**Background**

New pilots want a small racing quadcopter that they fly through video goggles. We are a components maker and want one to sell under trade customers' labels, at 6,000 a year. It sits at the cheap end of the market, so cost counts heavily, and pilots will repair it themselves. Our site moulds plastics, machines bar and sheet, presses metal, cuts gaskets and populates circuit boards. Casting, springs, optics, motors, cable sets and fasteners come from regular suppliers.

**Goals**

- A brushless craft of the 120 mm class, measured diagonally between motor shafts.
- Carry a battery pack of up to 48 g, with two or three cells (11.1 V nominal for three).
- Total thrust at least 3.5 times the flying weight with that pack.
- Live video to 5.8 GHz goggles, with a camera that the pilot can set anywhere from level to 40 degrees up.
- Any damaged piece can be changed with hex keys, pliers and a soldering iron.

**Constraints**

- No more than 85 g without the battery.
- With propellers fitted and no battery, it fits a case of 180 x 160 x 70 mm.
- The frame carries 1.8 N of lift at each motor.
- In a knock of 100 times gravity the camera keeps its angle, and the battery is not driven onto anything hard.
- The battery connects by an XT30 plug. A pull on its lead must not reach a solder joint on the boards.
- Settings are changed over a micro USB cable with the craft assembled.
- The owner adds a radio receiver, which needs 5 V, ground and one serial line.
- Outdoor use in dry weather, with dust, grass and hard landings.

The designer's answer:

**Where the rotors can go**

With an 85 g craft and a 48 g pack I must plan for 133 g in the air, so 3.5 to 1 asks for 466 g of thrust, or about 116 g a rotor. That calls for the largest disc that fits a 120 mm diagonal.

The discs turn 17.5 mm above the deck, at the height of the camera, so they must pass beside whatever holds it. In a square X each shaft is 42.4 mm off the centreline. A 63.5 mm propeller would then reach in to 10.7 mm, and a camera cage 24 mm wide stands at 12 mm. I stretch the X sideways: front shafts at x = 48 mm, rear ones at 45.5 mm, 75.2 mm apart fore and aft. The front discs now clear the cage plates by 4.2 mm. A 76 mm propeller loses, because fore and aft discs would just overlap and the front ones would cut the cage.

**A cage narrower than its boards**

The camera is a bought 19 mm unit with an M2 thread in each side. The two main boards are 27 mm square, and the speed controller is 30.6 mm across its solder tabs. Side plates outside the boards would have outer faces beyond 17.3 mm, inside the front discs' reach of 16.3 mm. So I set them 20 mm apart, to suit the camera, and make each an arch that lets the boards stick out underneath. A moulded canopy would also hold the camera, but it needs a large tool and a crack writes off the whole shell.

The pack hangs under the deck. On top it would need a second deck and would compete with the antenna for room.

**The sheet for the frame**

The deck is routed from 3 mm carbon and epoxy sheet, and the side plates from 2 mm phenolic laminate, which is cheap and light. An arm is about 9.5 mm wide where it leaves the body, 40 mm from the shaft. Lift gives 1.8 N x 40 mm / 14.3 mm³ = 5 MPa, which either sheet takes easily.

Crashes are another matter. 132 g landing on one motor at 100 times gravity brings 129 N. In phenolic laminate, at about 100 MPa, the same section breaks at 100 x 14.3 / 40 = 36 N. Carbon and epoxy, at about 600 MPa along its fibres, takes some 210 N. It is far weaker between its fibres' directions, so the sheet is cut with its weave at 45 degrees to the centreline, within 7 degrees of every arm. With a third taken off for that angle, which is a guess, an arm takes about 140 N, too little above 129 N to rely on. The sheet costs far more, so only the deck is made of it.

Carbon also conducts, and the speed controller's battery pads are bare, 4 mm above the deck. A 0.2 mm polycarbonate film is stuck on the deck under that board, with openings for the columns, the strap and the battery lead. Thin epoxy seals the routed edges and the lead's groove. The sheet is routed under dust extraction.

The deck is drilled, routed and countersunk from below, then turned over for one shallow groove. The side plates need one set-up, and left and right are the same piece. Inside corners that must seat a mating edge get 0.55 mm reliefs for a 1 mm cutter.

**Holding the cage with four screws**

Each side plate stands on two hooked tabs. The nose tab drops into a slot and slides forward under the deck. The tail tab then swings 3.5 degrees into an open notch, which stops the plate sliding back. Two cross posts, 20 mm long, hold the plates at their spacing and so keep the tail tabs in. They are 5 mm hexagon bar in 6061 aluminium, sawn, faced and tapped M3 at both ends; the cage screws engage 4 mm.

The rear post also clamps the battery lead. Its lower flat is 1 mm above the deck and the groove is 2 mm deep, so a sleeved lead 3.4 mm thick is squeezed to 3 mm. A pull should stop there, before the board's solder.

**Camera tilt**

Two M2 screws are both axle and lock. A 0.5 mm fibre washer on each face fills the gap from 19 to 20 mm, so tightening does not bend the plates. At 60 N a screw, friction holds 2 x 60 x 0.3 x 1.8 mm = 65 N mm. A 5 g camera at 100 times gravity gives 4.9 N; even with its centre 5 mm off the pivot that is 25 N mm. A set screw in the camera runs in a window of the right plate and ends the travel at 0 and 60 degrees.

**Motors and current**

I buy 1104 outrunners of 7,500 rpm a volt, which give 1.27 mN m an ampere: 6 mN m at their rated 4.7 A and 10 at the 8 A peak. I estimate 125 g of thrust a rotor at 27,000 rpm and peak torque. Hover takes about 13,900 rpm and 2.6 mN m, well inside the rating.

At that peak a motor needs only 27,000 / 7,500 + 8 A x 0.25 ohm = 5.6 V, so an unchecked three-cell pack would overdrive it. The speed controller therefore applies at most 2 V over the back-EMF and cuts the drive at 32 A. Full throttle draws 4 x 5.6 x 8 / 11.1 = 16 A from three cells, or 24 A from two.

**Propellers**

They are injection moulded in clear polycarbonate, two of each hand. The blades keep about 1 mm through the middle of the chord so that the mould fills, and thin at the edges and tip. A thinner blade would be more efficient. The 1.55 mm bore centres on the motor's 1.5 mm shaft, and two M2 screws carry the torque.

**Boards, cables and antenna**

The speed controller is at the bottom, close to the motor leads, with the flight controller over it and the video transmitter on top. Threaded nylon standoffs hold each level before the next goes on. The lower two boards join through a 2 x 4 header with one blind place, so it mates one way only. The USB socket faces out to the left through the arch. Three pads at the flight controller's edge serve the owner's receiver.

Each motor's three leads run along its arm and round a column to their tabs. The camera's harness has a loop of slack for the tilt. A fourth board, with tail lights and a buzzer, is held by tabs in slots of the side plates. The antenna is tied to the upper post and leans back 46 degrees from vertical; with the craft pitched 40 degrees nose down it stands nearly upright.

**Pads, assembly and service**

The side plates' hooks stand 2.4 mm below the deck. Eight 5 mm EPDM pads, die cut from adhesive sheet, keep the pack off them, though not yet in a landing on one corner. Two lie between the hooks at each end, and four at the arms' roots reach 16 mm from the centreline, past the hooks. The stack screws are countersunk flush.

The film is stuck on and the strap threaded first, then come the motors, and the boards from the bottom up. The right side plate hooks in and takes the posts and tail board; the left one swings onto them. Camera, antenna, propellers and pads follow. A broken side plate costs its two cage screws and a camera screw, and on the right the stop screw too. For a broken deck the cage comes off, then the motor and stack screws; motors and boards lift away with their leads still soldered. A spare deck is sold with its film and pads on.

**Check against the brief**

- Diagonal 120 mm: met.
- Case 180 x 160 x 70 mm: met, at about 160 x 142 x 62 mm with the battery plug straight back.
- Mass under 85 g: estimated at 84 g, to be weighed. The pieces come to 79 g, the cables to about 3 g and the small parts on the boards to about 2 g, so only 1 g is in hand.
- Thrust 3.5 to 1: 4 x 125 / (84 + 48) = 3.8 by estimate, to be tested.
- Lift of 1.8 N a motor: met, at 5 MPa in the arm.
- Camera range: met, 0 to 60 degrees. Its hold at 100 times gravity: enough by calculation while the screws keep 60 N in the camera's plastic threads; to be tested.
- Pack kept off hard edges: 84 g at 100 times gravity is 82 N, which squeezes eight evenly loaded pads about 0.35 mm of the 2.6 mm available. A landing on one end puts it on two pads, four times their share, or about 1.4 mm. Pads 3 mm thick would give 0.8 mm there and have only 0.6 mm. A landing on one side also comes on two pads, at 7 to 16 mm from the centreline; the hooks stand at 10 to 12 mm, and pads that ended short of them would let the pack tip onto them. Both landings are enough by calculation, to be tested. A landing on one corner is not met: a single pad would be squeezed about 2.8 mm, and the hook stands outside it. A cushion over the hooks, or lower hooks, has to be worked out.
- Pack of 48 g: counted in the thrust above; the strap's hold in a crash is to be tested.
- Two or three cells: three are within the lead's 20 A rating. Two at full throttle exceed it, though not its 40 A peak, so that is for bursts only. Nothing in the model limits the bursts' length yet: a timed current limit is needed, since a heavier lead would leave the XT30 plug as it is.
- XT30 plug, USB, and the receiver's ground and serial line: met. The receiver's 5 V is missed: the rail gives 4.7 V after its diode, so the converter must be set 0.3 V higher. Lead clamp: to be pull-tested.
- Video link: to be tested, also with the craft overhead, where the carbon deck shades the antenna.
- Repair with hand tools: met, slow for the deck.
- Dust, grass and hard landings: to be tested, since boards and motors stand open. That an arm survives a hard landing on one motor isn't shown: 140 N against 129 N is too close, and touching down outside the shaft lengthens the lever. The arm needs more section, then drop tests.
- Cost: not costed; the carbon deck, the propeller moulds and the bought parts have to be priced at 6,000 a year before release.

The arm is the main weak spot: a hard landing on one motor takes it to within a tenth of its strength. It must be made wider or thicker, with the weight found elsewhere if it passes the 1 g in hand, and drop tests must show whether the carbon sheet is then enough. The speed controller's temperature in long full throttle is unproven; its losses and cooling are still to be calculated. The motor supply has no fuse, so only the current cut and the plug protect it. That stays open: the cut can't clear a short in the transistors it works through, so a fuse in the battery lead has to be worked out. On the boards, some small parts have one pad solid in the ground copper and may stand up in the oven; those pads need thermal reliefs, and the first batch will show whether they cure it.

**Hooks too near the pack's corners**

The model below has nothing soft between the hooks and the pack's corners. That holds up its release, and so do the arms, which need more section and then drop tests: a pierced lithium pack can burn, and the arms must survive the landings that new pilots make.

design.py (build123d, millimetres) builds the pieces and their assembly, and ends with product, the parts list, where each made piece names the folder of its shop programs. Its other words: bodies: what moves as one, the first standing still; joins: how the copies of a body hold; joints: a tree, each at 0 in the pose drawn; holds_by: the pair that keeps a setting, or hand, or load; stops: copies that meet at the end of a range; cables: drawn only; order: each copy with the way it comes from, and how far; show: about six seconds of the product at work; in_place: wound, tied or threaded where it sits; yearly: how many are made in a year; spec: the ratings, loads, sizes and flows of such a product; drives: what moves each axis; tools: tool points with their payload; balances: it walks, flies, swims or balances. Part 1 of 2:

FILE: design.py
"""120 mm FPV racing quadcopter. The nose points to -y, the craft's left side is +x."""
import math

from build123d import *


# Bottom plate
DIAGONAL = 120
FRONT_X, REAR_X = 48, 45.5
MOTOR_Y = math.sqrt(DIAGONAL**2 - (FRONT_X + REAR_X) ** 2) / 2
MOTORS = [(FRONT_X, -MOTOR_Y), (REAR_X, MOTOR_Y), (-REAR_X, MOTOR_Y), (-FRONT_X, -MOTOR_Y)]  # front left, rear left, rear right, front right
PLATE_T = 3
BELLY = 5  # the battery pads, which keep the pack clear of the side plates' hooks
DECK = BELLY + PLATE_T
PAD_D = 16.4
ARM_ROOT_W, ARM_TIP_W = 10.4, 7.8
WAIST_W, NOSE_W, TAIL_W = 32.6, 29, 26
NOSE_Y, TAIL_Y = -34, 25.6
WAIST_R, PAD_BLEND_R, NOSE_BLEND_R, TAIL_BLEND_R, NOSE_R, TAIL_R = 6, 8, 4, 1.5, 4, 1.5
PORT_D, PORT_Y = 14, -19.5
M2_CLEAR, M3_CLEAR = 2.2, 3.2
FLAT_HEAD_D, SUNK, HOLE_CHAMFER = 4.5, 0.1, 0.3  # ISO 10642 M2, its head just inside the underside
MOTOR_PCD, CLIP_RELIEF_D = 9, 4  # foot of a size 11 motor, 4 x M2 on a 9 mm circle
STACK_PITCH = 20  # 20 x 20 M2 board pattern
STRAP_SLOT_X, STRAP_SLOT_L, STRAP_SLOT_W = 8.4, 12.4, 2.2
LEAD_WAY_Y, LEAD_WAY_W, LEAD_WAY_DEPTH = 17.5, 6.4, 2  # the rear post clamps the battery lead in this groove: 3.4 over its sleeve, squeezed by 12%

# Side plates: (y, height above the deck)
SIDE_T, CAGE_GAP = 2, 20
RIM = [(-33, 0), (-40, 8.3), (-44.1, 19.5), (-41.3, 29), (-31, 34.7), (-15, 34.7), (5, 29.8), (22, 20.8), (29.5, 9.5), (26, 0)]
ARCH = [(-27.7, 0), (-26.6, 8), (-22.6, 20.3), (-14, 27), (-4, 28.2), (10, 24.7), (18.5, 18.3), (21.2, 10.5), (20.5, 3.5), (20, 0)]
BROW = [(-39.6, 17.2), (-40, 22.5), (-36, 28.3), (-30, 30.7), (-23, 31.3)]  # curved edge of the upper nose window
BROW_SILL = [(-24.8, 25.2), (-31.3, 22.8)]
CHIN = [(-38.9, 13.8), (-35.4, 9.3), (-29.8, 6.2)]  # curved edge of the lower nose window
CHIN_LINTEL = [(-26, 19.8), (-31.3, 19)]
PIVOT_BOSS_D = 6.2
WINDOW_R = 1.05
PIVOT = (-31.3, 21)
POSTS = [(-17.3, 31), (23.4, 3.5)]  # upper and rear
TAIL_SLOT = (23.1, 12)
# Each side plate stands on two hooked tabs. The nose tab slides forward in its slot; the tail tab then swings into its notch, and locks it.
TENON_W, HOOK_L, HOOK_H, LEAD_IN = 3, 2.5, 2.3, 0.5
TENONS = [(ARCH[0][0] - TENON_W / 2, -1), (ARCH[-1][0] + TENON_W / 2, 1)]  # middle of each, and the side that its shoulder lies on
TENON_PLAY, TAB_PLAY = 0.2, 0.1  # over a tenon's width; on each side of the tail board
HOOK_GAP = PLATE_T + 0.1
SWING, SLOT_PLAY = 3.5, 0.4  # the angle at which the tail tab is out of its notch, and the room that this takes in the nose slot
RELIEF_R = 0.55  # corner relief for a 1 mm cutter

# Cross posts: 5 AF x 20 standoffs, M3 at both ends
POST_AF, POST_THREAD, POST_DRILL, POST_CHAMFER = 5, 3, 2.5, 0.3
POST_THREAD_L, POST_DRILL_L = 5.5, 7.5
CAGE_SCREW_L = 6

# Motor, size 1104: heights above the deck
BELL_D, BELL_Z, SHOULDER_Z, SEAT_Z, SEAT_D = 14.2, 3.7, 12.3, 14.2, 9
FOOT_RING_Z, FOOT_RING_T, FOOT_RING_ID, SPOKE_W, SPOKE_T = 2.6, 0.8, 12.4, 3.8, 2.4
VENT_R, VENT_ANGLE = (4.1, 6.6), 66
RING_ID, CAP_SPIGOT_L, CAP_T = 13.4, 1, 2.6
STATOR_D, STATOR_H, STATOR_Z, TEETH = 11, 4, 6, 9
TOOTH_W, SHOE_T, SLOT_OPENING, YOKE_D = 0.9, 0.45, 0.9, 6
COIL_W, COIL_END, COIL_R, PHASE_END_R, PHASE_END_Z = 2.1, 0.9, (3.1, 4.9), 4.2, 1.2
POLES, AIR_GAP, MAGNET_H, MAGNET_ANGLE = 12, 0.2, 4.4, 23
TUBE_D, TUBE_H, TUBE_BORE = 5, 10.4, 3.2
SHAFT_D, SHAFT_L, GROOVE_D = 1.5, 18, 1.1
BEARING_D, BEARING_W, BEARING_Z = 4, 2, 0.9  # 681X-ZZ, 1.5 x 4 x 2
RACE_D, BALL_D, BALLS = (2.2, 3.3), 0.7, 7
SHIM_D, SHIM_T, CLIP_D, CLIP_T = 2.3, 0.2, 2.8, 0.3
MOTOR_SCREW_L = 5
WIRE_D, WIRE_PITCH, SIGNAL_D = 1.2, 1.35, 0.8
SLEEVE_FROM, SLEEVE_L, SLEEVE_T = 7.6, 9, 0.25

# Propeller, 2.5 inch, four blades
PROP_D, BLADES = 63.5, 4
HUB_H, LOBE_D, HUB_DRAFT, LOBE_BLEND_R, ROOT_BLEND_R = 6, 5, 1, 1, 0.5
PROP_SCREW_PITCH, PROP_SCREW_L = 5, 8  # T-mount: a 1.5 mm shaft between two M2 screws 5 mm apart
PROP_BORE = 1.55  # cored; it centres the propeller on the shaft
BLADE_Z, CAMBER, TRAILING_EDGE = 3.3, 0.025, 0.25
# The blades thin out at their edges and tips; between them they keep the 1 mm wall that polycarbonate needs to fill
AEROFOIL = [(-0.9, 0.6), (-0.7, 0.93), (0, 1), (0.55, 1), (0.83, 0.88), (0.96, 0.52)]  # place along the chord, and share of the full thickness
# Radius, trailing and leading edge, blade angle, thickness. The leading edge sweeps back to a point on the trailing edge.
BLADE = [(3, -2, 2.1, 27, 1.3), (6, -2.4, 2.5, 27, 1.1), (10, -3.1, 3.2, 26, 1), (14, -3.5, 3.8, 25, 1), (18, -3.8, 4.1, 25, 1), (22, -3.7, 4, 24, 1), (26, -3.3, 3.8, 23, 1),
         (28.5, -2.9, 3.6, 22, 1), (30, -2.5, 2.9, 21, 1), (31, -2.2, 1.5, 21, 0.8), (31.5, -2.1, -0.2, 21, 0.5), (PROP_D / 2 - 0.05, -2, -1.5, 21, 0.3)]
HUB_PARTING = BLADE_Z
ROTOR_ANGLES = [87, 7, 1, 87]

# Board stack
ESC_T, FC_T, VTX_T, TAIL_T = 1.2, 1, 1, 1
LOW_SPACER_AF, LOW_SPACER_H = 4, 4
SPACER_AF, SPACER_CORNER_R, SPACER_H = 4.6, 1.6, 6
ESC_Z = DECK + LOW_SPACER_H
FC_Z = ESC_Z + ESC_T + SPACER_H
VTX_Z = FC_Z + FC_T + SPACER_H
STACK_SCREW_L, STUD_L, SPACER_THREAD_L, NUT_H = 12, 4, 4.6, 1.8
COLUMNS = [(math.copysign(STACK_PITCH / 2, x), math.copysign(STACK_PITCH / 2, y)) for x, y in MOTORS]
BOARD_W, BOARD_R, BOARD_INNER_R = 27, 3, 0.5
TAB_PITCH, TAB_W, TAB_X = 3.7, 2.4, 15.3
TONGUE_W, TONGUE_Y = 15, 20.2  # battery pads below, shunt and capacitor above
VTX_W, VTX_L, VTX_EAR_W, VTX_R, VTX_CHAMFER = 17.4, 25.4, 5.4, 1.2, 1.3
TAIL_H, TAIL_TAB_H, TAIL_RISE = 8.4, 5, 0.9
USB_W, USB_H, USB_L, USB_X = 7.5, 2.6, 5.4, 15.3  # micro USB type B
HEADER_PITCH, HEADER_BODY_H, HEADER_PIN, HEADER_PIN_L, SOCKET_H = 1.27, 1.5, 0.4, 3, 4.3  # 2 x 4 pair, 0.2 lower than the spacers
SOCKET_FUNNEL = 0.35  # catches a pin that is this far off; the boards can be 0.2 apart on their columns
SH_SOCKET, SH_PITCH, SH_PLUG_W, SH_PLUG_H, SH_AXIS, SH_STEM, SH_HEAD = (6, 4.25, 2.95), 1, 5, 1.6, 1.6, 3.2, 1.8  # JST SH, four poles, side entry
PLUG_GRIP = 0.06  # a plug's stem is this much wider than its socket
VTX_SOCKET = (4, -10.7)  # middle of its mouth
TAIL_SOCKET = (0.6, 12.9)  # on the flight controller
VIDEO_SOCKET = (2.3, -12.9)  # under the flight controller, for the camera's harness
BUZZER_D, BUZZER_H, BUZZER_PITCH, BUZZER_RISE = 9, 5.5, 4, 0.7
CAPACITOR_D, CAPACITOR_H, CAPACITOR_BASE, CAPACITOR_AT = 6.3, 5.8, 6.6, (2.4, 16.8)
LEG_D, LEG_HOLE, TAB_HOLE, WIRE_HOLE = 0.6, 0.8, 1.1, 0.6
JOINT_X, BEAD_D, BEAD_H = 14, 2.2, 1.4  # the solder joints of the motor leads
VOLTS = 11.1
HEADER_NETS = ["VBAT", "GND", "M4_DSHOT", "M1_DSHOT", None, "CURRENT", "M3_DSHOT", "M2_DSHOT"]  # the fifth place is the key: no pin, and no hole
HEADER_PINS = {k + 1: ((k % 2 - 0.5) * HEADER_PITCH, (k // 2 - 1.5) * HEADER_PITCH) for k, net in enumerate(HEADER_NETS) if net}
# Solder pads, in each board's own x and y
LEAD_PAD_X, LEAD_PAD_Y, LEAD_PAD = 3.1, 17.3, (5.2, 4.7)
TAIL_PADS = [(x, 4) for x in (-8.2, -6.6, 6.6, 8.2)]  # 5 V, light data, ground, buzzer
FC_VTX_PADS = [(6, -6.6), (4.4, -6.6), (11.8, -5.8), (11.8, 5.8)]  # battery, ground, video, control
FC_RECEIVER_PADS = [(-12.3, y) for y in (-1.8, 0, 1.8)]  # 5 V, ground, serial line
COAX_SOCKET = (4.6, 9.3)

# Camera: depths along the line of sight, from the pivot
TILT, TILT_MOST = 40, 60
CAMERA_W, CAMERA_R, CAMERA_BACK, CAMERA_SKIRT, CAMERA_LEG_D = 19, 1.4, -6, -3.8, 4
CAMERA_FRONT = [(-1.6, CAMERA_W, CAMERA_R), (-0.6, 17.8, 2.2), (0.8, 15, 4.2), (2.4, 12.4, 5.6), (4.6, 11, 5.4)]  # depth, width and corner radius, from the rim up to the lens
CAMERA_NECK = CAMERA_FRONT[-1][0]
CAMERA_BOSS_D, CAMERA_RIDGE_D, CAMERA_RIDGE_AT = 5, 6.4, (4, 0.8)  # each pivot boss swells into the neck
CAMERA_WALL, HOLDER_D, SENSOR_THREAD_L = 1, 10, 3
SENSOR_BOARD_W, SENSOR_BOARD_T, SENSOR_SCREW_PITCH, SENSOR_SCREW_L = 18.6, 1.6, 14.6, 4
LENS_THREAD, LENS_BACK, LENS_HEAD, LENS_FRONT, LENS_D, GLASS_D = 8, -3, 6.2, 10, 12.4, 8.8  # M8 x 0.5 board lens
LENS_BORE, LOCK_RING_D, LOCK_RING_T = 5.6, 10.6, 1
CAMERA_PLUG_AT, CAMERA_PLUG, CAMERA_SOCKET_H, PLUG_PITCH = (7.85, 4.4), (5.8, 2.9, 6.6), 4, 1.25
CAMERA_STEM = (4.6, 1.5, 3.2)  # the part of the plug that enters its socket
SENSOR_SCREWS = [(SENSOR_SCREW_PITCH / 2, -SENSOR_SCREW_PITCH / 2), (-SENSOR_SCREW_PITCH / 2, SENSOR_SCREW_PITCH / 2)]
CAMERA_SCREW_L, CAMERA_THREAD_L = 5, 3.2  # micro camera mount: 19 over its two M2 faces
CAMERA_SHIM_T = (CAGE_GAP - CAMERA_W) / 2
# A set screw in the camera's second side thread runs in the right plate's lower window, whose two straight edges end the tilt
STOP_R, STOP_ANGLE, STOP_SCREW_L, STOP_BOSS_D = 6.2, 30, 5, 3.6
STOP_AT = (-STOP_R * math.cos(math.radians(STOP_ANGLE)), -STOP_R * math.sin(math.radians(STOP_ANGLE)))
CAMERA_THREADS = [(CAMERA_W / 2, 0, 0), (-CAMERA_W / 2, 0, 0), (-CAMERA_W / 2, *STOP_AT)]

# Antenna and its tie
ANTENNA_X, ANTENNA_FOOT, ANTENNA_LEAN = 5, (-7.3, 32.3), 44
ANTENNA_L, BALUN_L, BALUN_D, WHIP_D, TAPER_L = 30, 11, 5.2, 3, 4
TIE_W, TIE_T, TIE_HEAD, TIE_GRIP_L = 2.5, 0.9, (4.4, 3.6, 3.8), 9
COAX_D, UFL_D, UFL_H, UFL_AXIS, FERRULE_L = 1.13, 2, 1.25, 1.65, 3.6  # U.FL pair on 1.13 coax

# Battery lead, pads and strap
XT30_W, XT30_H, XT30_L, XT30_PITCH, XT30_Y, XT30_Z = 10.2, 5.2, 10.5, 5, 62.5, DECK + 3.4  # XT30 plug
LEAD_D, SHRINK_D, SHRINK_L = 2.6, 3.4, 13
GRIP_SLEEVE_T, LEAD_BEND_R, GRIP_SLEEVE_ARC = 0.4, 9, (-25, 35)  # the lead dips under the rear post
BATTERY_PAD, BATTERY_PAD_R = (9.2, 4.8), 1.5
BATTERY_PADS = [(side * x, y) for x, y in ((4.8, -30.4), (11.6, -14.9), (11.6, 14.9), (4.8, 21)) for side in (1, -1)]  # between the nose hooks, at the arms' roots, and between the tail hooks
FILM_T, FILM_GAP, FILM_COLUMN_D = 0.2, 0.2, 5.2  # insulates the carbon deck under the speed controller
STRAP_W, STRAP_T, STRAP_FOLD_X = 10, 0.6, 15

BOTTOM = (Align.CENTER, Align.CENTER, Align.MIN)
FLIP = Location((0, 0, 0), (180, 0, 0))


def polar(r, angle):
    return r * math.cos(math.radians(angle)), r * math.sin(math.radians(angle))


def bearing_of(point):
    return math.degrees(math.atan2(point[1], point[0]))


def nearest(vertices, point):
    return vertices.sort_by_distance((*point, 0))[0]


def relief(corner, sx, sy):
    """Middle of the cutter relief in an inside corner that opens toward (sx, sy)."""
    return corner[0] + sx * RELIEF_R * 0.65, corner[1] + sy * RELIEF_R * 0.65


def turned(profile):
    """A closed (radius, height) outline, ready to be revolved about z."""
    with BuildSketch(Plane.XZ) as section:
        with BuildLine():
            Polyline(*profile, close=True)
        make_face()
    return section.sketch


def sector(inner, outer, angle):
    """A piece of a ring, lying about the x axis."""
    with BuildSketch() as piece:
        Circle(outer)
        Circle(inner, mode=Mode.SUBTRACT)
        Polygon((0, 0), polar(2 * outer, -angle / 2), polar(2 * outer, angle / 2), align=None, mode=Mode.INTERSECT)
    return piece.sketch


def motor_holes(motor):
    return [(motor[0] + dx, motor[1] + dy) for dx, dy in (polar(MOTOR_PCD / 2, bearing_of(motor) + 45 + 90 * k) for k in range(4))]


def phase_pad(motor, phase):
    """The speed controller's tab for one lead of a motor; phase 0 is the tab beside the column."""
    return math.copysign(JOINT_X, motor[0]), math.copysign((2.5 - phase) * TAB_PITCH, motor[1])


def make_bottom_plate():
    with BuildPart() as plate:
        with BuildSketch() as outline:
            Rectangle(WAIST_W, STACK_PITCH + ARM_ROOT_W)
            Rectangle(NOSE_W, -NOSE_Y, align=(Align.CENTER, Align.MAX))
            Rectangle(TAIL_W, TAIL_Y, align=(Align.CENTER, Align.MIN))
            for motor in MOTORS:
                reach = math.hypot(*motor)
                Polygon((0, -ARM_ROOT_W / 2), (reach, -ARM_TIP_W / 2), (reach, ARM_TIP_W / 2), (0, ARM_ROOT_W / 2), align=None, rotation=bearing_of(motor))
            with Locations(*MOTORS):
                Circle(PAD_D / 2)
            corners = outline.vertices
            necks = [v for m in MOTORS for v in corners() if math.dist((v.X, v.Y), m) < PAD_D and math.hypot(v.X, v.Y) < math.hypot(*m) - PAD_D / 3]
            fillet(necks, PAD_BLEND_R)
            fillet([v for v in corners() if math.isclose(abs(v.X), WAIST_W / 2)], WAIST_R)
            for width, end, blend, corner in ((NOSE_W, NOSE_Y, NOSE_BLEND_R, NOSE_R), (TAIL_W, TAIL_Y, TAIL_BLEND_R, TAIL_R)):
                fillet([v for v in corners() if math.isclose(abs(v.X), width / 2) and 0 < v.Y / end < 0.9], blend)
                fillet([nearest(corners(), (side * width / 2, end)) for side in (1, -1)], corner)
            with Locations((0, PORT_Y)):
                Circle(PORT_D / 2, mode=Mode.SUBTRACT)
            with Locations((STRAP_SLOT_X, 0), (-STRAP_SLOT_X, 0)):
                SlotOverall(STRAP_SLOT_L, STRAP_SLOT_W, rotation=90, mode=Mode.SUBTRACT)
        extrude(amount=PLATE_T)
        # The posts draw the side plates against the inner walls of slots and notches; the notches take a frontal blow.
        with BuildSketch():
            (nose, _), (tail, _) = TENONS
            wall, half = CAGE_GAP / 2, (TENON_W + TENON_PLAY) / 2
            outer, back = wall + SIDE_T + SLOT_PLAY, nose + half + HOOK_L + TENON_PLAY
            with Locations((wall, nose - half)):
                Rectangle(outer - wall, back - nose + half, align=Align.MIN)
            with Locations((wall, tail)):
                Rectangle(TAIL_W / 2 - wall + LEAD_IN, 2 * half, align=(Align.MIN, Align.CENTER))
            with Locations(*(relief((x, y), sx, sy) for x, sx in ((wall, 1), (outer, -1)) for y, sy in ((nose - half, 1), (back, -1))),
                           relief((wall, tail - half), 1, 1), relief((wall, tail + half), 1, -1)):
                Circle(RELIEF_R)
            mirror(about=Plane.YZ)
        extrude(amount=PLATE_T, mode=Mode.SUBTRACT)
        with BuildSketch(Plane.XY.offset(PLATE_T)), Locations((0, TAIL_Y)):
            RectangleRounded(LEAD_WAY_W, 2 * (TAIL_Y - LEAD_WAY_Y), WINDOW_R)
        extrude(amount=-LEAD_WAY_DEPTH, mode=Mode.SUBTRACT)
        with Locations(*MOTORS):
            Hole(CLIP_RELIEF_D / 2)
        with Locations(*(Location(hole) * FLIP for motor in MOTORS for hole in motor_holes(motor))):
            CounterSinkHole(M2_CLEAR / 2, M2_CLEAR / 2 + HOLE_CHAMFER, counter_sink_angle=90)
        with Locations(*(Location(hole) * FLIP for hole in COLUMNS)):
            CounterSinkHole(M2_CLEAR / 2, FLAT_HEAD_D / 2 + SUNK, counter_sink_angle=90)
    return plate.part


def make_side_plate():
    with BuildSketch() as windows:
        for curve, corners in ((BROW, BROW_SILL), (CHIN, CHIN_LINTEL)):
            with BuildLine():
                Spline(*curve)
                Polyline(curve[-1], *corners, curve[0])
            make_face()
        with Locations(PIVOT):
            Circle(PIVOT_BOSS_D / 2, mode=Mode.SUBTRACT)
        fillet([v for v in windows.vertices() if abs(v.Y - PIVOT[1]) > 0.01], WINDOW_R)
    with BuildPart() as plate:
        with BuildSketch():
            with BuildLine():
                Spline(*RIM)
                Line(RIM[-1], ARCH[-1])
                Spline(*ARCH)
                Line(ARCH[0], RIM[0])
            make_face()
            for y, way in TENONS:
                front, back, sole = y - TENON_W / 2, y + TENON_W / 2, -HOOK_GAP - HOOK_H
                toe = front - HOOK_L
                with BuildLine():
                    Polyline((front, 0), (front, -HOOK_GAP), (toe + LEAD_IN, -HOOK_GAP), (toe, -HOOK_GAP - LEAD_IN / 2), (toe, sole + HOOK_H / 2), (front - LEAD_IN, sole),
                             (back - LEAD_IN, sole), (back, sole + LEAD_IN), (back, 0), close=True)
                make_face()
                with Locations(relief((y + way * TENON_W / 2, 0), way, -1), relief((front, -HOOK_GAP), -1, 1)):
                    Circle(RELIEF_R, mode=Mode.SUBTRACT)
            add(windows.sketch, mode=Mode.SUBTRACT)
            with Locations(TAIL_SLOT):
                SlotCenterToCenter(TAIL_TAB_H - 0.4, TAIL_T + 2 * TAB_PLAY, rotation=90, mode=Mode.SUBTRACT)
        extrude(amount=SIDE_T)
        with Locations(*POSTS):
            Hole(M3_CLEAR / 2)
        with Locations(PIVOT):
            Hole(M2_CLEAR / 2)
    return plate.part


def make_cross_post():
    corner = POST_AF / math.sqrt(3)
    point = POST_DRILL / 2 / math.tan(math.radians(59))
    with BuildPart() as post:
        with BuildSketch():
            RegularPolygon(corner, 6)
        extrude(amount=CAGE_GAP / 2)
        revolve(turned([(POST_AF / 2 - 0.1, CAGE_GAP / 2), (POST_AF / 2 + 0.5, CAGE_GAP / 2), (POST_AF / 2 + 0.5, CAGE_GAP / 2 - 0.6)]), Axis.Z, mode=Mode.SUBTRACT)
        mouth, thread, floor = CAGE_GAP / 2, CAGE_GAP / 2 - POST_THREAD_L, CAGE_GAP / 2 - POST_DRILL_L
        revolve(turned([(0, mouth), (POST_THREAD / 2 + 0.1, mouth), (POST_THREAD / 2, mouth - 0.1), (POST_THREAD / 2, thread), (POST_DRILL / 2, thread), (POST_DRILL / 2, floor), (0, floor - point)]), Axis.Z, mode=Mode.SUBTRACT)
        mirror(about=Plane.XY)
    return post.part


def blade_point(row, across, lift=0):
    """A point on a blade's camber line; across runs from the trailing edge at -1 to the leading edge at 1."""
    radius, trailing, leading, angle, _ = row
    y = (leading + trailing + across * (leading - trailing)) / 2
    return radius, y, BLADE_Z + y * math.tan(math.radians(angle)) - CAMBER * y**2 + lift


def blade_section(row):
    """One curve from the trailing edge over the back, round the nose and home along the face."""
    height = row[-1] / math.cos(math.radians(row[-2]))
    half = [(-1, TRAILING_EDGE / 2), *((across, TRAILING_EDGE / 2 + share * (height - TRAILING_EDGE) / 2) for across, share in AEROFOIL)]
    outline = [*half, (1, 0), *((across, -lift) for across, lift in reversed(half))]
    turns = [math.copysign(math.acos(0.9 * across + 0.1), -lift) for across, lift in outline]
    with BuildLine() as section:
        add(Edge.make_spline([Vector(blade_point(row, *point)) for point in outline], parameters=turns))
        Line(blade_point(row, *outline[-1]), blade_point(row, *outline[0]))
    return Face(Wire(section.edges()))


def make_propeller_ccw():
    with BuildPart() as blade:
        loft([blade_section(row) for row in BLADE])
    with BuildPart() as propeller:
        with BuildSketch(Plane.XY.offset(HUB_PARTING)) as hub:
            Circle(PROP_SCREW_PITCH / 2)
            with PolarLocations(PROP_SCREW_PITCH / 2, BLADES):
                Circle(LOBE_D / 2)
            fillet([v for v in hub.vertices() if abs(v.X * v.Y) > 1], LOBE_BLEND_R)
        extrude(amount=HUB_H - HUB_PARTING, taper=HUB_DRAFT)
        extrude(hub.sketch, amount=-HUB_PARTING, taper=HUB_DRAFT)
        fillet(propeller.edges().group_by(Axis.Z)[-1], 0.4)
        with PolarLocations(0, BLADES):
            add(blade.part)
        roots = [e for e in propeller.edges().filter_by(GeomType.BSPLINE) if 1 < e.center().Z < HUB_H - 1 and LOBE_D - 1 < math.hypot(e.center().X, e.center().Y) < LOBE_D + 1]
        fillet(roots, ROOT_BLEND_R)
        Hole(PROP_BORE / 2)
        with PolarLocations(PROP_SCREW_PITCH / 2, BLADES):
            Hole(M2_CLEAR / 2)
    return propeller.part


def make_propeller_cw():
    with BuildPart() as propeller:
        add(mirror(make_propeller_ccw(), about=Plane.XZ, mode=Mode.PRIVATE))
    return propeller.part


def make_speed_controller():
    with BuildPart() as board:
        with BuildSketch() as outline:
            RectangleRounded(BOARD_W, BOARD_W, BOARD_R)
            with GridLocations(0, TAB_PITCH, 1, 6):
                RectangleRounded(2 * TAB_X, TAB_W, BOARD_INNER_R)
            with Locations((0, TONGUE_Y / 2)):
                RectangleRounded(TONGUE_W, TONGUE_Y, 1)
            roots = [v for v in outline.vertices() if math.isclose(abs(v.X), BOARD_W / 2) and abs(v.Y) < 2.5 * TAB_PITCH or math.isclose(abs(v.X), TONGUE_W / 2) and math.isclose(v.Y, BOARD_W / 2)]
            fillet(roots, BOARD_INNER_R)
        extrude(amount=ESC_T)
        with Locations(*COLUMNS):
            Hole(M2_CLEAR / 2)
        with Locations(*(phase_pad(motor, phase) for motor in MOTORS for phase in range(3))):
            Hole(TAB_HOLE / 2)
    return board.part


def make_flight_controller():
    with BuildPart() as board:
        with BuildSketch():
            RectangleRounded(BOARD_W, BOARD_W, BOARD_R)
        extrude(amount=FC_T)
        with Locations(*COLUMNS):
            Hole(M2_CLEAR / 2)
        with Locations(*FC_VTX_PADS, *FC_RECEIVER_PADS):
            Hole(WIRE_HOLE / 2)
    return board.part


def make_video_transmitter():
    with BuildPart() as board:
        with BuildSketch() as outline:
            Rectangle(VTX_W, VTX_L)
            with GridLocations(0, STACK_PITCH, 1, 2):
                Rectangle(VTX_L, VTX_EAR_W)
            fillet([v for v in outline.vertices() if math.isclose(abs(v.X), VTX_W / 2) and abs(v.Y) < STACK_PITCH / 2], VTX_R)
            chamfer([v for v in outline.vertices() if math.isclose(abs(v.X), VTX_L / 2)], VTX_CHAMFER)
        extrude(amount=VTX_T)
        with Locations(*COLUMNS):
            Hole(M2_CLEAR / 2)
    return board.part


def make_tail_board():
    shoulders = CAGE_GAP - 4 * TAB_PLAY
    with BuildPart() as board:
        with BuildSketch():
            with Locations((0, TAIL_RISE)):
                RectangleRounded(shoulders, TAIL_H, BOARD_INNER_R)
            RectangleRounded(CAGE_GAP + 2 * SIDE_T, TAIL_TAB_H, BOARD_INNER_R)
            with GridLocations(shoulders + 2 * BOARD_INNER_R, TAIL_TAB_H, 2, 2):
                Circle(BOARD_INNER_R, mode=Mode.SUBTRACT)  # cutter reliefs, so that the shoulders seat
        extrude(amount=TAIL_T)
        with Locations((BUZZER_PITCH / 2, BUZZER_RISE), (-BUZZER_PITCH / 2, BUZZER_RISE)):
            Hole(LEG_HOLE / 2)
        with Locations(*TAIL_PADS):
            Hole(WIRE_HOLE / 2)
    return board.part


def make_battery_pad():
    with BuildPart() as pad:
        with BuildSketch():
            RectangleRounded(*BATTERY_PAD, BATTERY_PAD_R)
        extrude(amount=BELLY)
    return pad.part


def make_deck_film():
    """It lies under the speed controller, and leaves out the columns, the strap, the port and the battery lead's way."""
    with BuildPart() as film:
        with BuildSketch():
            Rectangle(2 * TAB_X, BOARD_W)
            Rectangle(TONGUE_W, TONGUE_Y, align=(Align.CENTER, Align.MIN))
            Rectangle(2 * STRAP_SLOT_X + STRAP_SLOT_W + 2 * FILM_GAP, STRAP_SLOT_L + 2 * FILM_GAP, mode=Mode.SUBTRACT)
            with Locations(*COLUMNS):
                Circle(FILM_COLUMN_D / 2, mode=Mode.SUBTRACT)
            with Locations((0, PORT_Y)):
                Circle(PORT_D / 2 + FILM_GAP, mode=Mode.SUBTRACT)
            with Locations((0, LEAD_WAY_Y - 1)):
                Rectangle(LEAD_WAY_W + 2 * FILM_GAP, TAIL_Y, align=(Align.CENTER, Align.MIN), mode=Mode.SUBTRACT)
        extrude(amount=FILM_T)
    return film.part


# The motor, a bought unit. Its leads leave toward -x.
def make_motor_base():
    ring_top = FOOT_RING_Z + FOOT_RING_T
    with BuildPart() as base:
        with BuildSketch():
            Rectangle(BELL_D, SPOKE_W, rotation=45)
            Rectangle(BELL_D, SPOKE_W, rotation=-45)
            Circle(TUBE_D / 2 + 0.8)
        extrude(amount=FOOT_RING_Z)
        revolve(turned([(0, 0), (BELL_D / 2 - 0.6, 0), (BELL_D / 2 - 0.1, 0.8), (BELL_D / 2 - 0.1, FOOT_RING_Z), (FOOT_RING_ID / 2, FOOT_RING_Z), (FOOT_RING_ID / 2, SPOKE_T), (0, SPOKE_T)]), Axis.Z, mode=Mode.INTERSECT)
        revolve(turned([(FOOT_RING_ID / 2, FOOT_RING_Z), (BELL_D / 2 - 0.1, FOOT_RING_Z), (BELL_D / 2 - 0.1, ring_top), (FOOT_RING_ID / 2, ring_top)]), Axis.Z)
        Cylinder(TUBE_D / 2 + 0.3, STATOR_Z, align=BOTTOM)
        Cylinder(TUBE_D / 2, TUBE_H, align=BOTTOM)
        low, high = BEARING_Z + BEARING_W, TUBE_H - BEARING_W
        revolve(turned([(0, 0), (BEARING_D / 2, 0), (BEARING_D / 2, low), (TUBE_BORE / 2, low), (TUBE_BORE / 2, high), (BEARING_D / 2, high), (BEARING_D / 2, TUBE_H), (0, TUBE_H)]), Axis.Z, mode=Mode.SUBTRACT)
        with PolarLocations(MOTOR_PCD / 2, 4, 45):
            Hole(1)
    return base.part


def make_stator_core():
    with BuildPart() as core:
        with BuildSketch():
            Circle(STATOR_D / 2)
            Circle(STATOR_D / 2 - SHOE_T, mode=Mode.SUBTRACT)
            with PolarLocations(STATOR_D / 2, TEETH, 180 / TEETH):
                Rectangle(4 * SHOE_T, SLOT_OPENING, mode=Mode.SUBTRACT)
            with PolarLocations((STATOR_D - SHOE_T) / 4, TEETH):
                Rectangle((STATOR_D - SHOE_T) / 2, TOOTH_W)
            Circle(YOKE_D / 2)
            Circle(TUBE_D / 2, mode=Mode.SUBTRACT)
        extrude(amount=STATOR_H)
    return core.part


def make_winding():
    with BuildPart() as coil:
        with BuildSketch(Plane.YZ.offset(COIL_R[0])):
            with Locations((0, STATOR_H / 2)):
                RectangleRounded(COIL_W, STATOR_H + 2 * COIL_END, COIL_END)
                Rectangle(TOOTH_W, STATOR_H, mode=Mode.SUBTRACT)
        extrude(amount=COIL_R[1] - COIL_R[0])
    with BuildPart() as winding:
        with PolarLocations(0, TEETH):
            add(coil.part)
        with Locations((0, 0, -COIL_END)):
            Torus(sum(COIL_R) / 2, 0.35)  # the links between the coils
        with Locations((-PHASE_END_R, 0, PHASE_END_Z - STATOR_Z)), GridLocations(0, 1, 1, 3):
            Cylinder(0.2, STATOR_Z - COIL_END - PHASE_END_Z, align=BOTTOM)  # the three phase ends
    return winding.part


def make_rotor_ring():
    with BuildPart() as ring:
        revolve(turned([(RING_ID / 2, BELL_Z), (BELL_D / 2 - 0.1, BELL_Z), (BELL_D / 2, BELL_Z + 0.1), (BELL_D / 2, SHOULDER_Z), (RING_ID / 2, SHOULDER_Z)]), Axis.Z)
    return ring.part


def make_magnet():
    with BuildPart() as magnet:
        extrude(sector(STATOR_D / 2 + AIR_GAP, RING_ID / 2, MAGNET_ANGLE), amount=MAGNET_H)
    return magnet.part


def make_bell_cap():
    under, spigot = SEAT_Z - CAP_T, SHOULDER_Z - CAP_SPIGOT_L
    with BuildPart() as cap:
        revolve(turned([(SHAFT_D / 2, TUBE_H), (RACE_D[0] / 2, TUBE_H), (RACE_D[0] / 2 + 0.3, under), (VENT_R[0] - 0.3, under), (VENT_R[0] + 0.3, SEAT_Z - 1.1), (VENT_R[1] - 0.3, SHOULDER_Z - 0.3), (VENT_R[1] - 0.3, spigot),
                        (RING_ID / 2, spigot), (RING_ID / 2, SHOULDER_Z), (BELL_D / 2, SHOULDER_Z), (SEAT_D / 2, SEAT_Z), (SHAFT_D / 2, SEAT_Z)]), Axis.Z)
        with BuildSketch(Plane.XY.offset(TUBE_H)) as vents:
            with PolarLocations(0, 4, 45):
                add(sector(*VENT_R, VENT_ANGLE))
            fillet(vents.vertices(), 0.6)
        extrude(amount=SEAT_Z, mode=Mode.SUBTRACT)
        with PolarLocations(PROP_SCREW_PITCH / 2, 4):
            Hole(1)
    return cap.part


def make_motor_shaft():
    r, groove = SHAFT_D / 2, BEARING_Z - SHIM_T
    with BuildPart() as shaft:
        revolve(turned([(0, 0), (r - 0.15, 0), (r, 0.15), (r, groove - CLIP_T), (GROOVE_D / 2, groove - CLIP_T), (GROOVE_D / 2, groove), (r, groove), (r, SHAFT_L - 0.3), (r - 0.3, SHAFT_L), (0, SHAFT_L)]), Axis.Z)
    return shaft.part


def make_bearing_outer_ring():
    shield = RACE_D[0] / 2 + 0.1
    with BuildPart() as ring:
        revolve(turned([(RACE_D[1] / 2, 0), (BEARING_D / 2, 0), (BEARING_D / 2, BEARING_W), (RACE_D[1] / 2, BEARING_W), (RACE_D[1] / 2, BEARING_W - 0.1), (shield, BEARING_W - 0.1), (shield, BEARING_W - 0.2),
                        (RACE_D[1] / 2, BEARING_W - 0.2), (RACE_D[1] / 2, 0.2), (shield, 0.2), (shield, 0.1), (RACE_D[1] / 2, 0.1)]), Axis.Z)
        with Locations((0, 0, BEARING_W / 2)):
            Torus(sum(RACE_D) / 4, BALL_D / 2 + 0.02, mode=Mode.SUBTRACT)
    return ring.part


def make_bearing_inner_ring():
    with BuildPart() as ring:
        Cylinder(RACE_D[0] / 2, BEARING_W, align=BOTTOM)
        with Locations((0, 0, BEARING_W / 2)), PolarLocations(sum(RACE_D) / 4, BALLS, 20):
            Sphere(BALL_D / 2)
        Hole(SHAFT_D / 2)
    return ring.part


def make_shim():
    with BuildPart() as shim:
        Cylinder(SHIM_D / 2, SHIM_T, align=BOTTOM)
        Hole(SHAFT_D / 2 + 0.02)
    return shim.part


def make_shaft_clip():
    with BuildPart() as clip:
        with BuildSketch():
            Circle(CLIP_D / 2)
            Circle(GROOVE_D / 2, mode=Mode.SUBTRACT)
            Polygon((0, 0), polar(CLIP_D, -45), polar(CLIP_D, 45), align=None, mode=Mode.SUBTRACT)
        extrude(amount=CLIP_T)
    return clip.part


def make_lead_sleeve():
    """Heat-shrink round a motor's three leads, from the foot's window along the arm."""
    bore = WIRE_D + 0.1
    with BuildPart() as sleeve:
        with BuildSketch(Plane.YZ.offset(-FOOT_RING_ID / 2)):
            with Locations((0, bore / 2 + SLEEVE_T)):
                SlotCenterToCenter(2 * WIRE_PITCH, bore + 2 * SLEEVE_T)
                SlotCenterToCenter(2 * WIRE_PITCH, bore, mode=Mode.SUBTRACT)
        extrude(amount=FOOT_RING_ID / 2 - SLEEVE_FROM - SLEEVE_L)
    return sleeve.part


# The camera, a bought unit. It looks along +z from its pivot, and +y is its top.
def make_camera_case():
    """A front shell that rises to the lens, on four legs over the open sensor board."""
    rim = CAMERA_FRONT[0][0]
    with BuildPart() as case:
        for depth, width, radius in CAMERA_FRONT:
            with BuildSketch(Plane.XY.offset(depth)):
                RectangleRounded(width, width, radius)
        loft()
        with BuildSketch(Plane.XY.offset(rim)):
            RectangleRounded(CAMERA_W, CAMERA_W, CAMERA_R)
            RectangleRounded(CAMERA_W - 2 * CAMERA_WALL, CAMERA_W - 2 * CAMERA_WALL, CAMERA_R - CAMERA_WALL, mode=Mode.SUBTRACT)
        extrude(amount=CAMERA_SKIRT - rim)
        with BuildSketch(Plane.XY.offset(rim)):
            Circle(HOLDER_D / 2)
            with GridLocations(SENSOR_SCREW_PITCH, SENSOR_SCREW_PITCH, 2, 2):
                Circle(CAMERA_LEG_D / 2)
        extrude(amount=CAMERA_BACK - rim)
        for way in (1, -1):
            with BuildSketch(Plane.YZ.offset(way * CAMERA_W / 2)):
                Circle(CAMERA_BOSS_D / 2)
            with BuildSketch(Plane.YZ.offset(way * CAMERA_RIDGE_AT[0])), Locations((0, CAMERA_RIDGE_AT[1])):
                Circle(CAMERA_RIDGE_D / 2)
            loft()
        with BuildSketch(Plane.YZ.offset(-CAMERA_W / 2)), Locations(STOP_AT):
            Circle(STOP_BOSS_D / 2)
        extrude(amount=CAMERA_THREAD_L + CAMERA_WALL)
        Hole(LENS_THREAD / 2)
        with Locations(*(Plane(mouth, z_dir=(mouth[0], 0, 0)) for mouth in CAMERA_THREADS)):
            Hole(1, CAMERA_THREAD_L)
        with Locations(*[(*at, CAMERA_BACK) for at in SENSOR_SCREWS]):
            Cylinder(0.6, SENSOR_THREAD_L, align=BOTTOM, mode=Mode.SUBTRACT)
    return case.part


def make_sensor_board():
    with BuildPart() as board:
        with BuildSketch(Plane.XY.offset(CAMERA_BACK)):
            RectangleRounded(SENSOR_BOARD_W, SENSOR_BOARD_W, CAMERA_R)
        extrude(amount=-SENSOR_BOARD_T)
        with Locations((0, 0, CAMERA_BACK)):
            Box(5.6, 4.8, 0.9, align=BOTTOM)  # image sensor
        with Locations((0, -1, CAMERA_BACK - SENSOR_BOARD_T - 0.4)):
            Box(7, 7, 0.8)  # video processor
        with Locations(*SENSOR_SCREWS):
            Hole(0.65)
    return board.part


def make_sensor_screw():
    with BuildPart() as screw:
        revolve(turned([(0, -SENSOR_SCREW_L), (0.6, -SENSOR_SCREW_L), (0.6, 0), (1.1, 0), (1.1, 0.4), (0.7, 0.7), (0, 0.7)]), Axis.Z)
        with Locations((0, 0, 0.7)):
            Box(1.2, 0.3, 0.8, mode=Mode.SUBTRACT)
            Box(0.3, 1.2, 0.8, mode=Mode.SUBTRACT)
    return screw.part


def make_lens_barrel():
    with BuildPart() as barrel:
        revolve(turned([(2, LENS_BACK), (LENS_THREAD / 2, LENS_BACK), (LENS_THREAD / 2, LENS_HEAD), (LENS_D / 2 - 0.2, LENS_HEAD), (LENS_D / 2, LENS_HEAD + 0.2), (LENS_D / 2, LENS_FRONT - 0.9), (LENS_D / 2 - 0.4, LENS_FRONT - 0.5),
                        (GLASS_D / 2, LENS_FRONT), (GLASS_D / 2, LENS_FRONT - 2), (LENS_BORE / 2, LENS_FRONT - 2), (LENS_BORE / 2, 0), (2, 0)]), Axis.Z)
    return barrel.part


def make_lens_glass():
    with BuildPart() as glass:
        with BuildSketch(Plane.XZ):
            with BuildLine():
                Polyline((0, LENS_FRONT + 0.4), (0, 0), (LENS_BORE / 2, 0), (LENS_BORE / 2, LENS_FRONT - 2), (GLASS_D / 2, LENS_FRONT - 2), (GLASS_D / 2, LENS_FRONT - 0.2))
                TangentArc((0, LENS_FRONT + 0.4), (GLASS_D / 2, LENS_FRONT - 0.2), tangent=(1, 0))
            make_face()
        revolve(axis=Axis.Z)
    return glass.part


def make_lock_ring():
    with BuildPart() as ring:
        with BuildSketch(Plane.XY.offset(CAMERA_NECK)):
            Circle(LOCK_RING_D / 2)
            with PolarLocations(LOCK_RING_D / 2, 30):
                Rectangle(0.3, 0.3, rotation=45, mode=Mode.SUBTRACT)
            Circle(LENS_THREAD / 2, mode=Mode.SUBTRACT)
        extrude(amount=LOCK_RING_T)
    return ring.part


def keyed(w, h):
    """Section of a plug's stem: two ribs along one side let it in one way only."""
    with BuildSketch() as section:
        Rectangle(w, h)
        with Locations((0, -h / 2)), GridLocations(w - 0.6, 0, 2, 1):
            Rectangle(0.6, 0.8)
    return section.sketch


def make_camera_socket():
    """Three poles at 1.25 mm, top entry."""
    with BuildPart() as socket:
        Box(*CAMERA_PLUG[:2], CAMERA_SOCKET_H, align=BOTTOM)
        with BuildSketch(Plane.XY.offset(CAMERA_SOCKET_H)):
            add(keyed(*CAMERA_STEM[:2]))
        extrude(amount=-CAMERA_STEM[2], mode=Mode.SUBTRACT)
    return socket.part


# Other bought parts
def make_camera_plug():
    """Drawn as it sits in the camera's socket."""
    w, h, l = CAMERA_PLUG
    with BuildPart() as plug:
        with BuildSketch(Plane.XY.offset(CAMERA_SOCKET_H)):
            add(keyed(CAMERA_STEM[0] + PLUG_GRIP, CAMERA_STEM[1]))
        extrude(amount=-CAMERA_STEM[2])
        chamfer(plug.edges().group_by(Axis.Z)[0], 0.25)
        with Locations((0, 0, CAMERA_SOCKET_H)):
            Box(w - 0.4, h, l - CAMERA_SOCKET_H, align=BOTTOM)
        with Locations((0, 0, l - 1)):
            Box(w, h, 1, align=BOTTOM)  # the flange that a fingernail pulls on
        with Locations((0, 0, l)), GridLocations(PLUG_PITCH, 0, 3, 1):
            Hole(0.45, 2)
    return plug.part


def make_camera_shim():
    with BuildPart() as shim:
        Cylinder(CAMERA_BOSS_D / 2, CAMERA_SHIM_T, align=BOTTOM)
        Hole(M2_CLEAR / 2)
    return shim.part


def make_harness_socket():
    """The mouth faces -y, at y = 0."""
    with BuildPart() as socket:
        Box(*SH_SOCKET, align=(Align.CENTER, Align.MIN, Align.MIN))
        with BuildSketch(Plane.XZ), Locations((0, SH_AXIS)):
            add(keyed(SH_PLUG_W, SH_PLUG_H))
        extrude(amount=-SH_STEM, mode=Mode.SUBTRACT)
        with Locations((0, SH_SOCKET[1], 0)), GridLocations(SH_PITCH, 0, 4, 1):
            Box(0.2, 1.4, 0.2, align=BOTTOM)  # solder tails
    return socket.part


def make_harness_plug():
    """Drawn as it sits in its socket."""
    with BuildPart() as plug:
        with BuildSketch(Plane.XZ), Locations((0, SH_AXIS)):
            add(keyed(SH_PLUG_W + PLUG_GRIP, SH_PLUG_H))
        extrude(amount=-SH_STEM)
        chamfer(plug.edges().group_by(Axis.Y)[-1], 0.25)
        with Locations((0, -SH_HEAD / 2, SH_AXIS)):
            Box(SH_SOCKET[0], SH_HEAD, 2.6)
        with Locations(Plane.XZ.offset(SH_HEAD)), Locations((0, SH_AXIS)), GridLocations(SH_PITCH, 0, 4, 1):
            Hole(SIGNAL_D / 2, SH_HEAD)
    return plug.part


def make_antenna():
    """Sleeve dipole in heat-shrink, which also grips the tail of the tie."""
    with BuildPart() as antenna:
        revolve(turned([(0, 0), (BALUN_D / 2 - 0.7, 0), (BALUN_D / 2, 1), (BALUN_D / 2, BALUN_L), (WHIP_D / 2, BALUN_L + TAPER_L), (WHIP_D / 2, ANTENNA_L), (WHIP_D / 2 - 0.4, ANTENNA_L), (WHIP_D / 2 - 0.4, ANTENNA_L - 1), (0, ANTENNA_L - 1)]), Axis.Z)
        fillet([e for e in antenna.edges().filter_by(GeomType.CIRCLE) if BALUN_L - 1 < e.center().Z < ANTENNA_L - 2], 4)
        with Locations((0, TIE_T, 0)):
            Box(TIE_W, TIE_T, TIE_GRIP_L, align=BOTTOM, mode=Mode.SUBTRACT)
    return antenna.part


def make_cable_tie():
    """Drawn in the side plates' plane, about the upper post."""
    lean = Vector(*polar(1, ANTENNA_LEAN))
    foot = Vector(ANTENNA_FOOT) - Vector(POSTS[0]) + Vector(*polar(TIE_T, ANTENNA_LEAN + 90))
    head = Vector(POST_AF / math.sqrt(3) + TIE_HEAD[1] / 2 + 0.1, 0.4)
    with BuildPart() as tie:
        with BuildSketch() as loop:
            RegularPolygon(POST_AF / math.sqrt(3), 6)
            offset(amount=TIE_T)
            with BuildLine():
                FilletPolyline(head, foot - lean * 2, foot + lean * TIE_GRIP_L, radius=2)
                offset(amount=TIE_T / 2, kind=Kind.ARC)
            make_face()
            with Locations(foot + lean * (TIE_GRIP_L + TIE_T)):
                Rectangle(2 * TIE_T, 2 * TIE_T, rotation=ANTENNA_LEAN, mode=Mode.SUBTRACT)
            RegularPolygon(POST_AF / math.sqrt(3), 6, mode=Mode.SUBTRACT)
        extrude(amount=TIE_W / 2, both=True)
        with BuildSketch():
            with Locations(head):
                RectangleRounded(*TIE_HEAD[1:], 0.5)
        extrude(amount=TIE_HEAD[0] / 2, both=True)
    return tie.part


def make_xt30_housing():
    """The mouth faces +z; the round side is the minus pole."""
    with BuildPart() as housing:
        with BuildSketch() as section:
            Rectangle(XT30_W, XT30_H)
            fillet(section.vertices().group_by(Axis.X)[-1], 2)
            fillet(section.vertices().group_by(Axis.X)[0], 0.5)
        extrude(amount=XT30_L)
        with BuildSketch(Plane.XY.offset(0.8)):
            add(section.sketch)
            add(offset(section.sketch, -0.3, mode=Mode.PRIVATE), mode=Mode.SUBTRACT)
        extrude(amount=1.6, mode=Mode.SUBTRACT)
        with Locations((0, 0, 1.6)), GridLocations(XT30_W - 4.4, 0, 2, 1):
            Box(0.5, XT30_H - 0.1, 0.6)  # grip studs in the waist
        with BuildSketch(Plane.XY.offset(XT30_L)):
            add(offset(section.sketch, -0.45, mode=Mode.PRIVATE))
        extrude(amount=-6, mode=Mode.SUBTRACT)
        with BuildSketch():
            add(offset(section.sketch, -0.45, mode=Mode.PRIVATE))
        extrude(amount=0.7, mode=Mode.SUBTRACT)
        with GridLocations(XT30_PITCH, 0, 2, 1):
            Hole(1)
    return housing.part


def make_xt30_pin():
    with BuildPart() as pin:
        revolve(turned([(0, 0), (0.8, 0), (0.8, -2.5), (1.2, -2.5), (1.2, 0.7), (1, 0.7), (1, XT30_L - 1.5), (0.6, XT30_L - 1), (0, XT30_L - 1)]), Axis.Z)
    return pin.part


def make_plug_sleeve():
    with BuildPart() as sleeve:
        revolve(turned([(1.2, 0.7), (1.2, -2.5), (LEAD_D / 2, -2.6), (LEAD_D / 2, -SHRINK_L), (SHRINK_D / 2, -SHRINK_L), (SHRINK_D / 2 + 0.1, -4), (SHRINK_D / 2 - 0.2, -2.5), (SHRINK_D / 2 - 0.2, 0.7)]), Axis.Z)
    return sleeve.part


def make_grip_sleeve():
    """Heat-shrink round both battery leads, where they pass through the deck's groove. The middle of their bend is its origin."""
    start, end = GRIP_SLEEVE_ARC
    with BuildPart() as sleeve:
        with BuildSketch(Plane.XZ.rotated((start, 0, 0))), Locations((0, -LEAD_BEND_R)):
            SlotCenterToCenter(LEAD_D, LEAD_D + 2 * GRIP_SLEEVE_T)
            SlotCenterToCenter(LEAD_D, LEAD_D, mode=Mode.SUBTRACT)
        revolve(axis=Axis.X, revolution_arc=end - start)
    return sleeve.part

def make_usb_socket():
    """The mouth faces +x, at x = 0."""
    with BuildPart() as socket:
        with BuildSketch(Plane.YZ) as shell:
            Polygon((-USB_W / 2 + 1, 0), (USB_W / 2 - 1, 0), (USB_W / 2, 1), (USB_W / 2, USB_H), (-USB_W / 2, USB_H), (-USB_W / 2, 1), align=None)
            fillet(shell.vertices(), 0.5)
        extrude(amount=-USB_L)
        with BuildSketch(Plane.YZ):
            add(offset(shell.sketch_local, -0.3, mode=Mode.PRIVATE))
            with Locations((0, USB_H - 0.9)):
                Rectangle(5, 0.6, mode=Mode.SUBTRACT)
        extrude(amount=-3.8, mode=Mode.SUBTRACT)
        with Locations((-0.3, 0, USB_H - 0.9)):
            Box(1, 5.2, 0.7, mode=Mode.SUBTRACT)
        with Locations((-2.6, 0, USB_H)), GridLocations(0, 4.6, 1, 2):
            Box(1.3, 0.7, 0.8, mode=Mode.SUBTRACT)  # latch windows
        with Locations(Location((0.1, 0, USB_H), (0, -35, 0))):
            Box(0.8, 6.2, 0.25)  # lead-in lips
        with Locations(Location((0.1, 0, 0), (0, 35, 0))):
            Box(0.8, 4.8, 0.25)
    return socket.part


def make_stack_header():
    with BuildPart() as header:
        with Locations(*HEADER_PINS.values()):
            Box(HEADER_PIN, HEADER_PIN, HEADER_BODY_H + HEADER_PIN_L, align=BOTTOM)
        chamfer(header.edges().group_by(Axis.Z)[-1], 0.1)
        Box(3.4, 4 * HEADER_PITCH, HEADER_BODY_H, align=BOTTOM)
    return header.part


def make_stack_socket():
    """Turned any other way, its blind place or its face meets a pin and stands 3 mm off."""
    bore = HEADER_PIN + 0.05
    with BuildPart() as socket:
        Box(3, 4 * HEADER_PITCH + 0.4, SOCKET_H, align=BOTTOM)
        with BuildSketch(), Locations(*HEADER_PINS.values()):
            Rectangle(bore + 2 * SOCKET_FUNNEL, bore + 2 * SOCKET_FUNNEL)
        extrude(amount=SOCKET_FUNNEL, taper=45, mode=Mode.SUBTRACT)
        with Locations(*HEADER_PINS.values()):
            Box(bore, bore, HEADER_PIN_L + 0.4, align=BOTTOM, mode=Mode.SUBTRACT)
    return socket.part


def make_antenna_socket():
    """U.FL receptacle."""
    with BuildPart() as socket:
        Box(2.6, 2.6, 0.35, align=BOTTOM)
        Cylinder(UFL_D / 2, UFL_H, align=BOTTOM)
        with Locations((0, 0, 0.35)):
            Cylinder(0.75, UFL_H, align=BOTTOM, mode=Mode.SUBTRACT)
        Cylinder(0.25, UFL_H - 0.1, align=BOTTOM)
    return socket.part


def make_antenna_plug():
    """U.FL plug; its ferrule points to -y."""
    with BuildPart() as plug:
        revolve(turned([(0, UFL_H), (UFL_D / 2, UFL_H), (UFL_D / 2, 0.45), (1.25, 0.45), (1.25, 2.2), (1, 2.4), (0, 2.4)]), Axis.Z)
        with BuildSketch(Plane.XZ.offset(1.1)):
            with Locations((0, UFL_AXIS)):
                Circle(0.75)
        extrude(amount=FERRULE_L - 1.1)
    return plug.part


def make_solder_bead():
    """The joint of a motor lead: it fills the tab's hole and stands on it as a dome."""
    with BuildPart() as bead:
        with BuildSketch(Plane.XZ):
            with BuildLine():
                Polyline((0, BEAD_H), (0, -ESC_T), (TAB_HOLE / 2 - 0.02, -ESC_T), (TAB_HOLE / 2 - 0.02, 0), (BEAD_D / 2, 0))
                TangentArc((0, BEAD_H), (BEAD_D / 2, 0), tangent=(1, 0))
            make_face()
        revolve(axis=Axis.Z)
    return bead.part


def make_buzzer():
    with BuildPart() as buzzer:
        Cylinder(BUZZER_D / 2, BUZZER_H, align=BOTTOM)
        fillet(buzzer.edges().sort_by(Axis.Z)[-1], 0.3)
        with Locations((0, 0, BUZZER_H)):
            Hole(0.9, 1.5)
        with Locations((0, 0, -TAIL_T - 0.8)), GridLocations(BUZZER_PITCH, 0, 2, 1):
            Cylinder(LEG_D / 2, TAIL_T + 0.8, align=BOTTOM)
    return buzzer.part


def make_capacitor():
    """It sits flat on its moulded base; plus is toward -x."""
    with BuildPart() as capacitor:
        Cylinder(CAPACITOR_D / 2, CAPACITOR_H, align=BOTTOM)
        fillet(capacitor.edges().sort_by(Axis.Z)[-1], 0.5)
        with Locations((0, 0, 2)):
            Torus(CAPACITOR_D / 2 + 0.2, 0.5, mode=Mode.SUBTRACT)
        with BuildSketch() as base:
            Rectangle(CAPACITOR_BASE, CAPACITOR_BASE)
            chamfer(base.vertices().group_by(Axis.X)[0], 1)
        extrude(amount=0.8)
        Box(CAPACITOR_BASE + 0.6, 0.65, 0.2, align=BOTTOM)  # terminals
    return capacitor.part


def make_battery_strap():
    """Closed on itself and folded flat while no battery is in it."""
    run = STRAP_SLOT_X - STRAP_SLOT_W / 2
    with BuildPart() as strap:
        with BuildSketch(Plane.XZ):
            with Locations((0, PLATE_T / 2)):
                RectangleRounded(2 * (run + STRAP_T), PLATE_T + 2 * STRAP_T, STRAP_T)
            with Locations((0, -1.5 * STRAP_T)):
                SlotOverall(2 * STRAP_FOLD_X, 3 * STRAP_T)
            with Locations((0, (PLATE_T - STRAP_T) / 2)):
                Rectangle(2 * run, PLATE_T + STRAP_T, mode=Mode.SUBTRACT)
        extrude(amount=STRAP_W / 2, both=True)
    return strap.part


def make_low_spacer():
    """Tapped right through: it holds the stack screw in the plate."""
    with BuildPart() as spacer:
        with BuildSketch():
            RegularPolygon(LOW_SPACER_AF / 2, 6, major_radius=False)
            Circle(1, mode=Mode.SUBTRACT)
        extrude(amount=LOW_SPACER_H)
    return spacer.part


def make_spacer():
    """Moulded, with well-rounded corners. Tapped below, with a stud on top for the next board."""
    with BuildPart() as spacer:
        Cylinder(1, SPACER_H + STUD_L, align=BOTTOM)
        chamfer(spacer.edges().sort_by(Axis.Z)[-1], HOLE_CHAMFER)
        with BuildSketch() as section:
            RegularPolygon(SPACER_AF / 2, 6, major_radius=False)
            fillet(section.vertices(), SPACER_CORNER_R)
        extrude(amount=SPACER_H)
        with Locations(FLIP):
            CounterSinkHole(1, 1 + HOLE_CHAMFER, SPACER_THREAD_L, 90)
    return spacer.part


def make_nut():
    """M2, nylon."""
    with BuildPart() as nut:
        with BuildSketch():
            RegularPolygon(2, 6, major_radius=False)
        extrude(amount=NUT_H)
        revolve(turned([(1, 0), (2, 0), (2.4, 0.25), (2.4, NUT_H - 0.5), (1.8, NUT_H), (1, NUT_H)]), Axis.Z, mode=Mode.INTERSECT)
    return nut.part


def make_flat_screw(length):
    """ISO 10642 M2."""
    with BuildPart() as screw:
        revolve(turned([(0, -length), (0.8, -length), (1, 0.2 - length), (1, 1 - FLAT_HEAD_D / 2), (FLAT_HEAD_D / 2, 0), (0, 0)]), Axis.Z)
        with BuildSketch():
            RegularPolygon(0.65, 6, major_radius=False)
        extrude(amount=-0.8, mode=Mode.SUBTRACT)
    return screw.part


def make_cap_screw(length):
    """ISO 4762 M2."""
    with BuildPart() as screw:
        revolve(turned([(0, -length), (0.76, -length), (1, 0.24 - length), (1, 0), (1.9, 0), (1.9, 1.8), (1.7, 2), (0, 2)]), Axis.Z)
        with BuildSketch(Plane.XY.offset(2)):
            RegularPolygon(0.75, 6, major_radius=False)
        extrude(amount=-1.1, mode=Mode.SUBTRACT)
    return screw.part


def make_button_screw(length):
    """ISO 7380 M3."""
    with BuildPart() as screw:
        with BuildSketch(Plane.XZ):
            with BuildLine():
                Polyline((1.3, 1.65), (0, 1.65), (0, -length), (1.14, -length), (1.5, 0.36 - length), (1.5, 0), (2.85, 0), (2.85, 0.25))
                RadiusArc((2.85, 0.25), (1.3, 1.65), -3.2)
            make_face()
        revolve(axis=Axis.Z)
        with BuildSketch(Plane.XY.offset(1.65)):
            RegularPolygon(1, 6, major_radius=False)
        extrude(amount=-1, mode=Mode.SUBTRACT)
    return screw.part


def make_set_screw(length):
    """ISO 4026 M2."""
    with BuildPart() as screw:
        revolve(turned([(0, -length), (0.76, -length), (1, 0.24 - length), (1, 0), (0, 0)]), Axis.Z)
        with BuildSketch():
            RegularPolygon(0.45, 6, major_radius=False)
        extrude(amount=-1.5, mode=Mode.SUBTRACT)
    return screw.part


# Places
def across(x, spot, way=1):
    """At x, on a spot of the side plates, with the piece's z along the craft's x."""
    return Plane((x, spot[0], DECK + spot[1]), x_dir=(0, 1, 0), z_dir=(way, 0, 0)).location


def up(z):
    return Location((0, 0, z))


STATORS = [Location((*motor, DECK), bearing_of(motor)) for motor in MOTORS]
ROTORS = [Location((*motor, DECK), angle) for motor, angle in zip(MOTORS, ROTOR_ANGLES)]
BEARING_SEATS = [BEARING_Z, TUBE_H - BEARING_W]
CAMERA = Location((0, PIVOT[0], DECK + PIVOT[1]), (90 - TILT, 0, 0))
CAMERA_BOARD_BACK = CAMERA_BACK - SENSOR_BOARD_T
TAIL = Plane((0, TAIL_SLOT[0] - TAIL_T / 2, DECK + TAIL_SLOT[1]), x_dir=(-1, 0, 0), z_dir=(0, 1, 0)).location
ANTENNA = Plane((ANTENNA_X, ANTENNA_FOOT[0], DECK + ANTENNA_FOOT[1]), x_dir=(-1, 0, 0), z_dir=(0, *polar(1, ANTENNA_LEAN))).location
XT30 = Location((0, XT30_Y, XT30_Z), (-90, 0, 0))
POLES_X = [-XT30_PITCH / 2, XT30_PITCH / 2]
OUTER_X = CAGE_GAP / 2 + SIDE_T
CAMERA_SOCKET = CAMERA * Location((*CAMERA_PLUG_AT, CAMERA_BOARD_BACK), 90) * FLIP
SOCKETS = [Location((*VTX_SOCKET, VTX_Z + VTX_T)), Location((*TAIL_SOCKET, FC_Z + FC_T), 180), Location((*VIDEO_SOCKET, FC_Z), (0, 180, 0))]
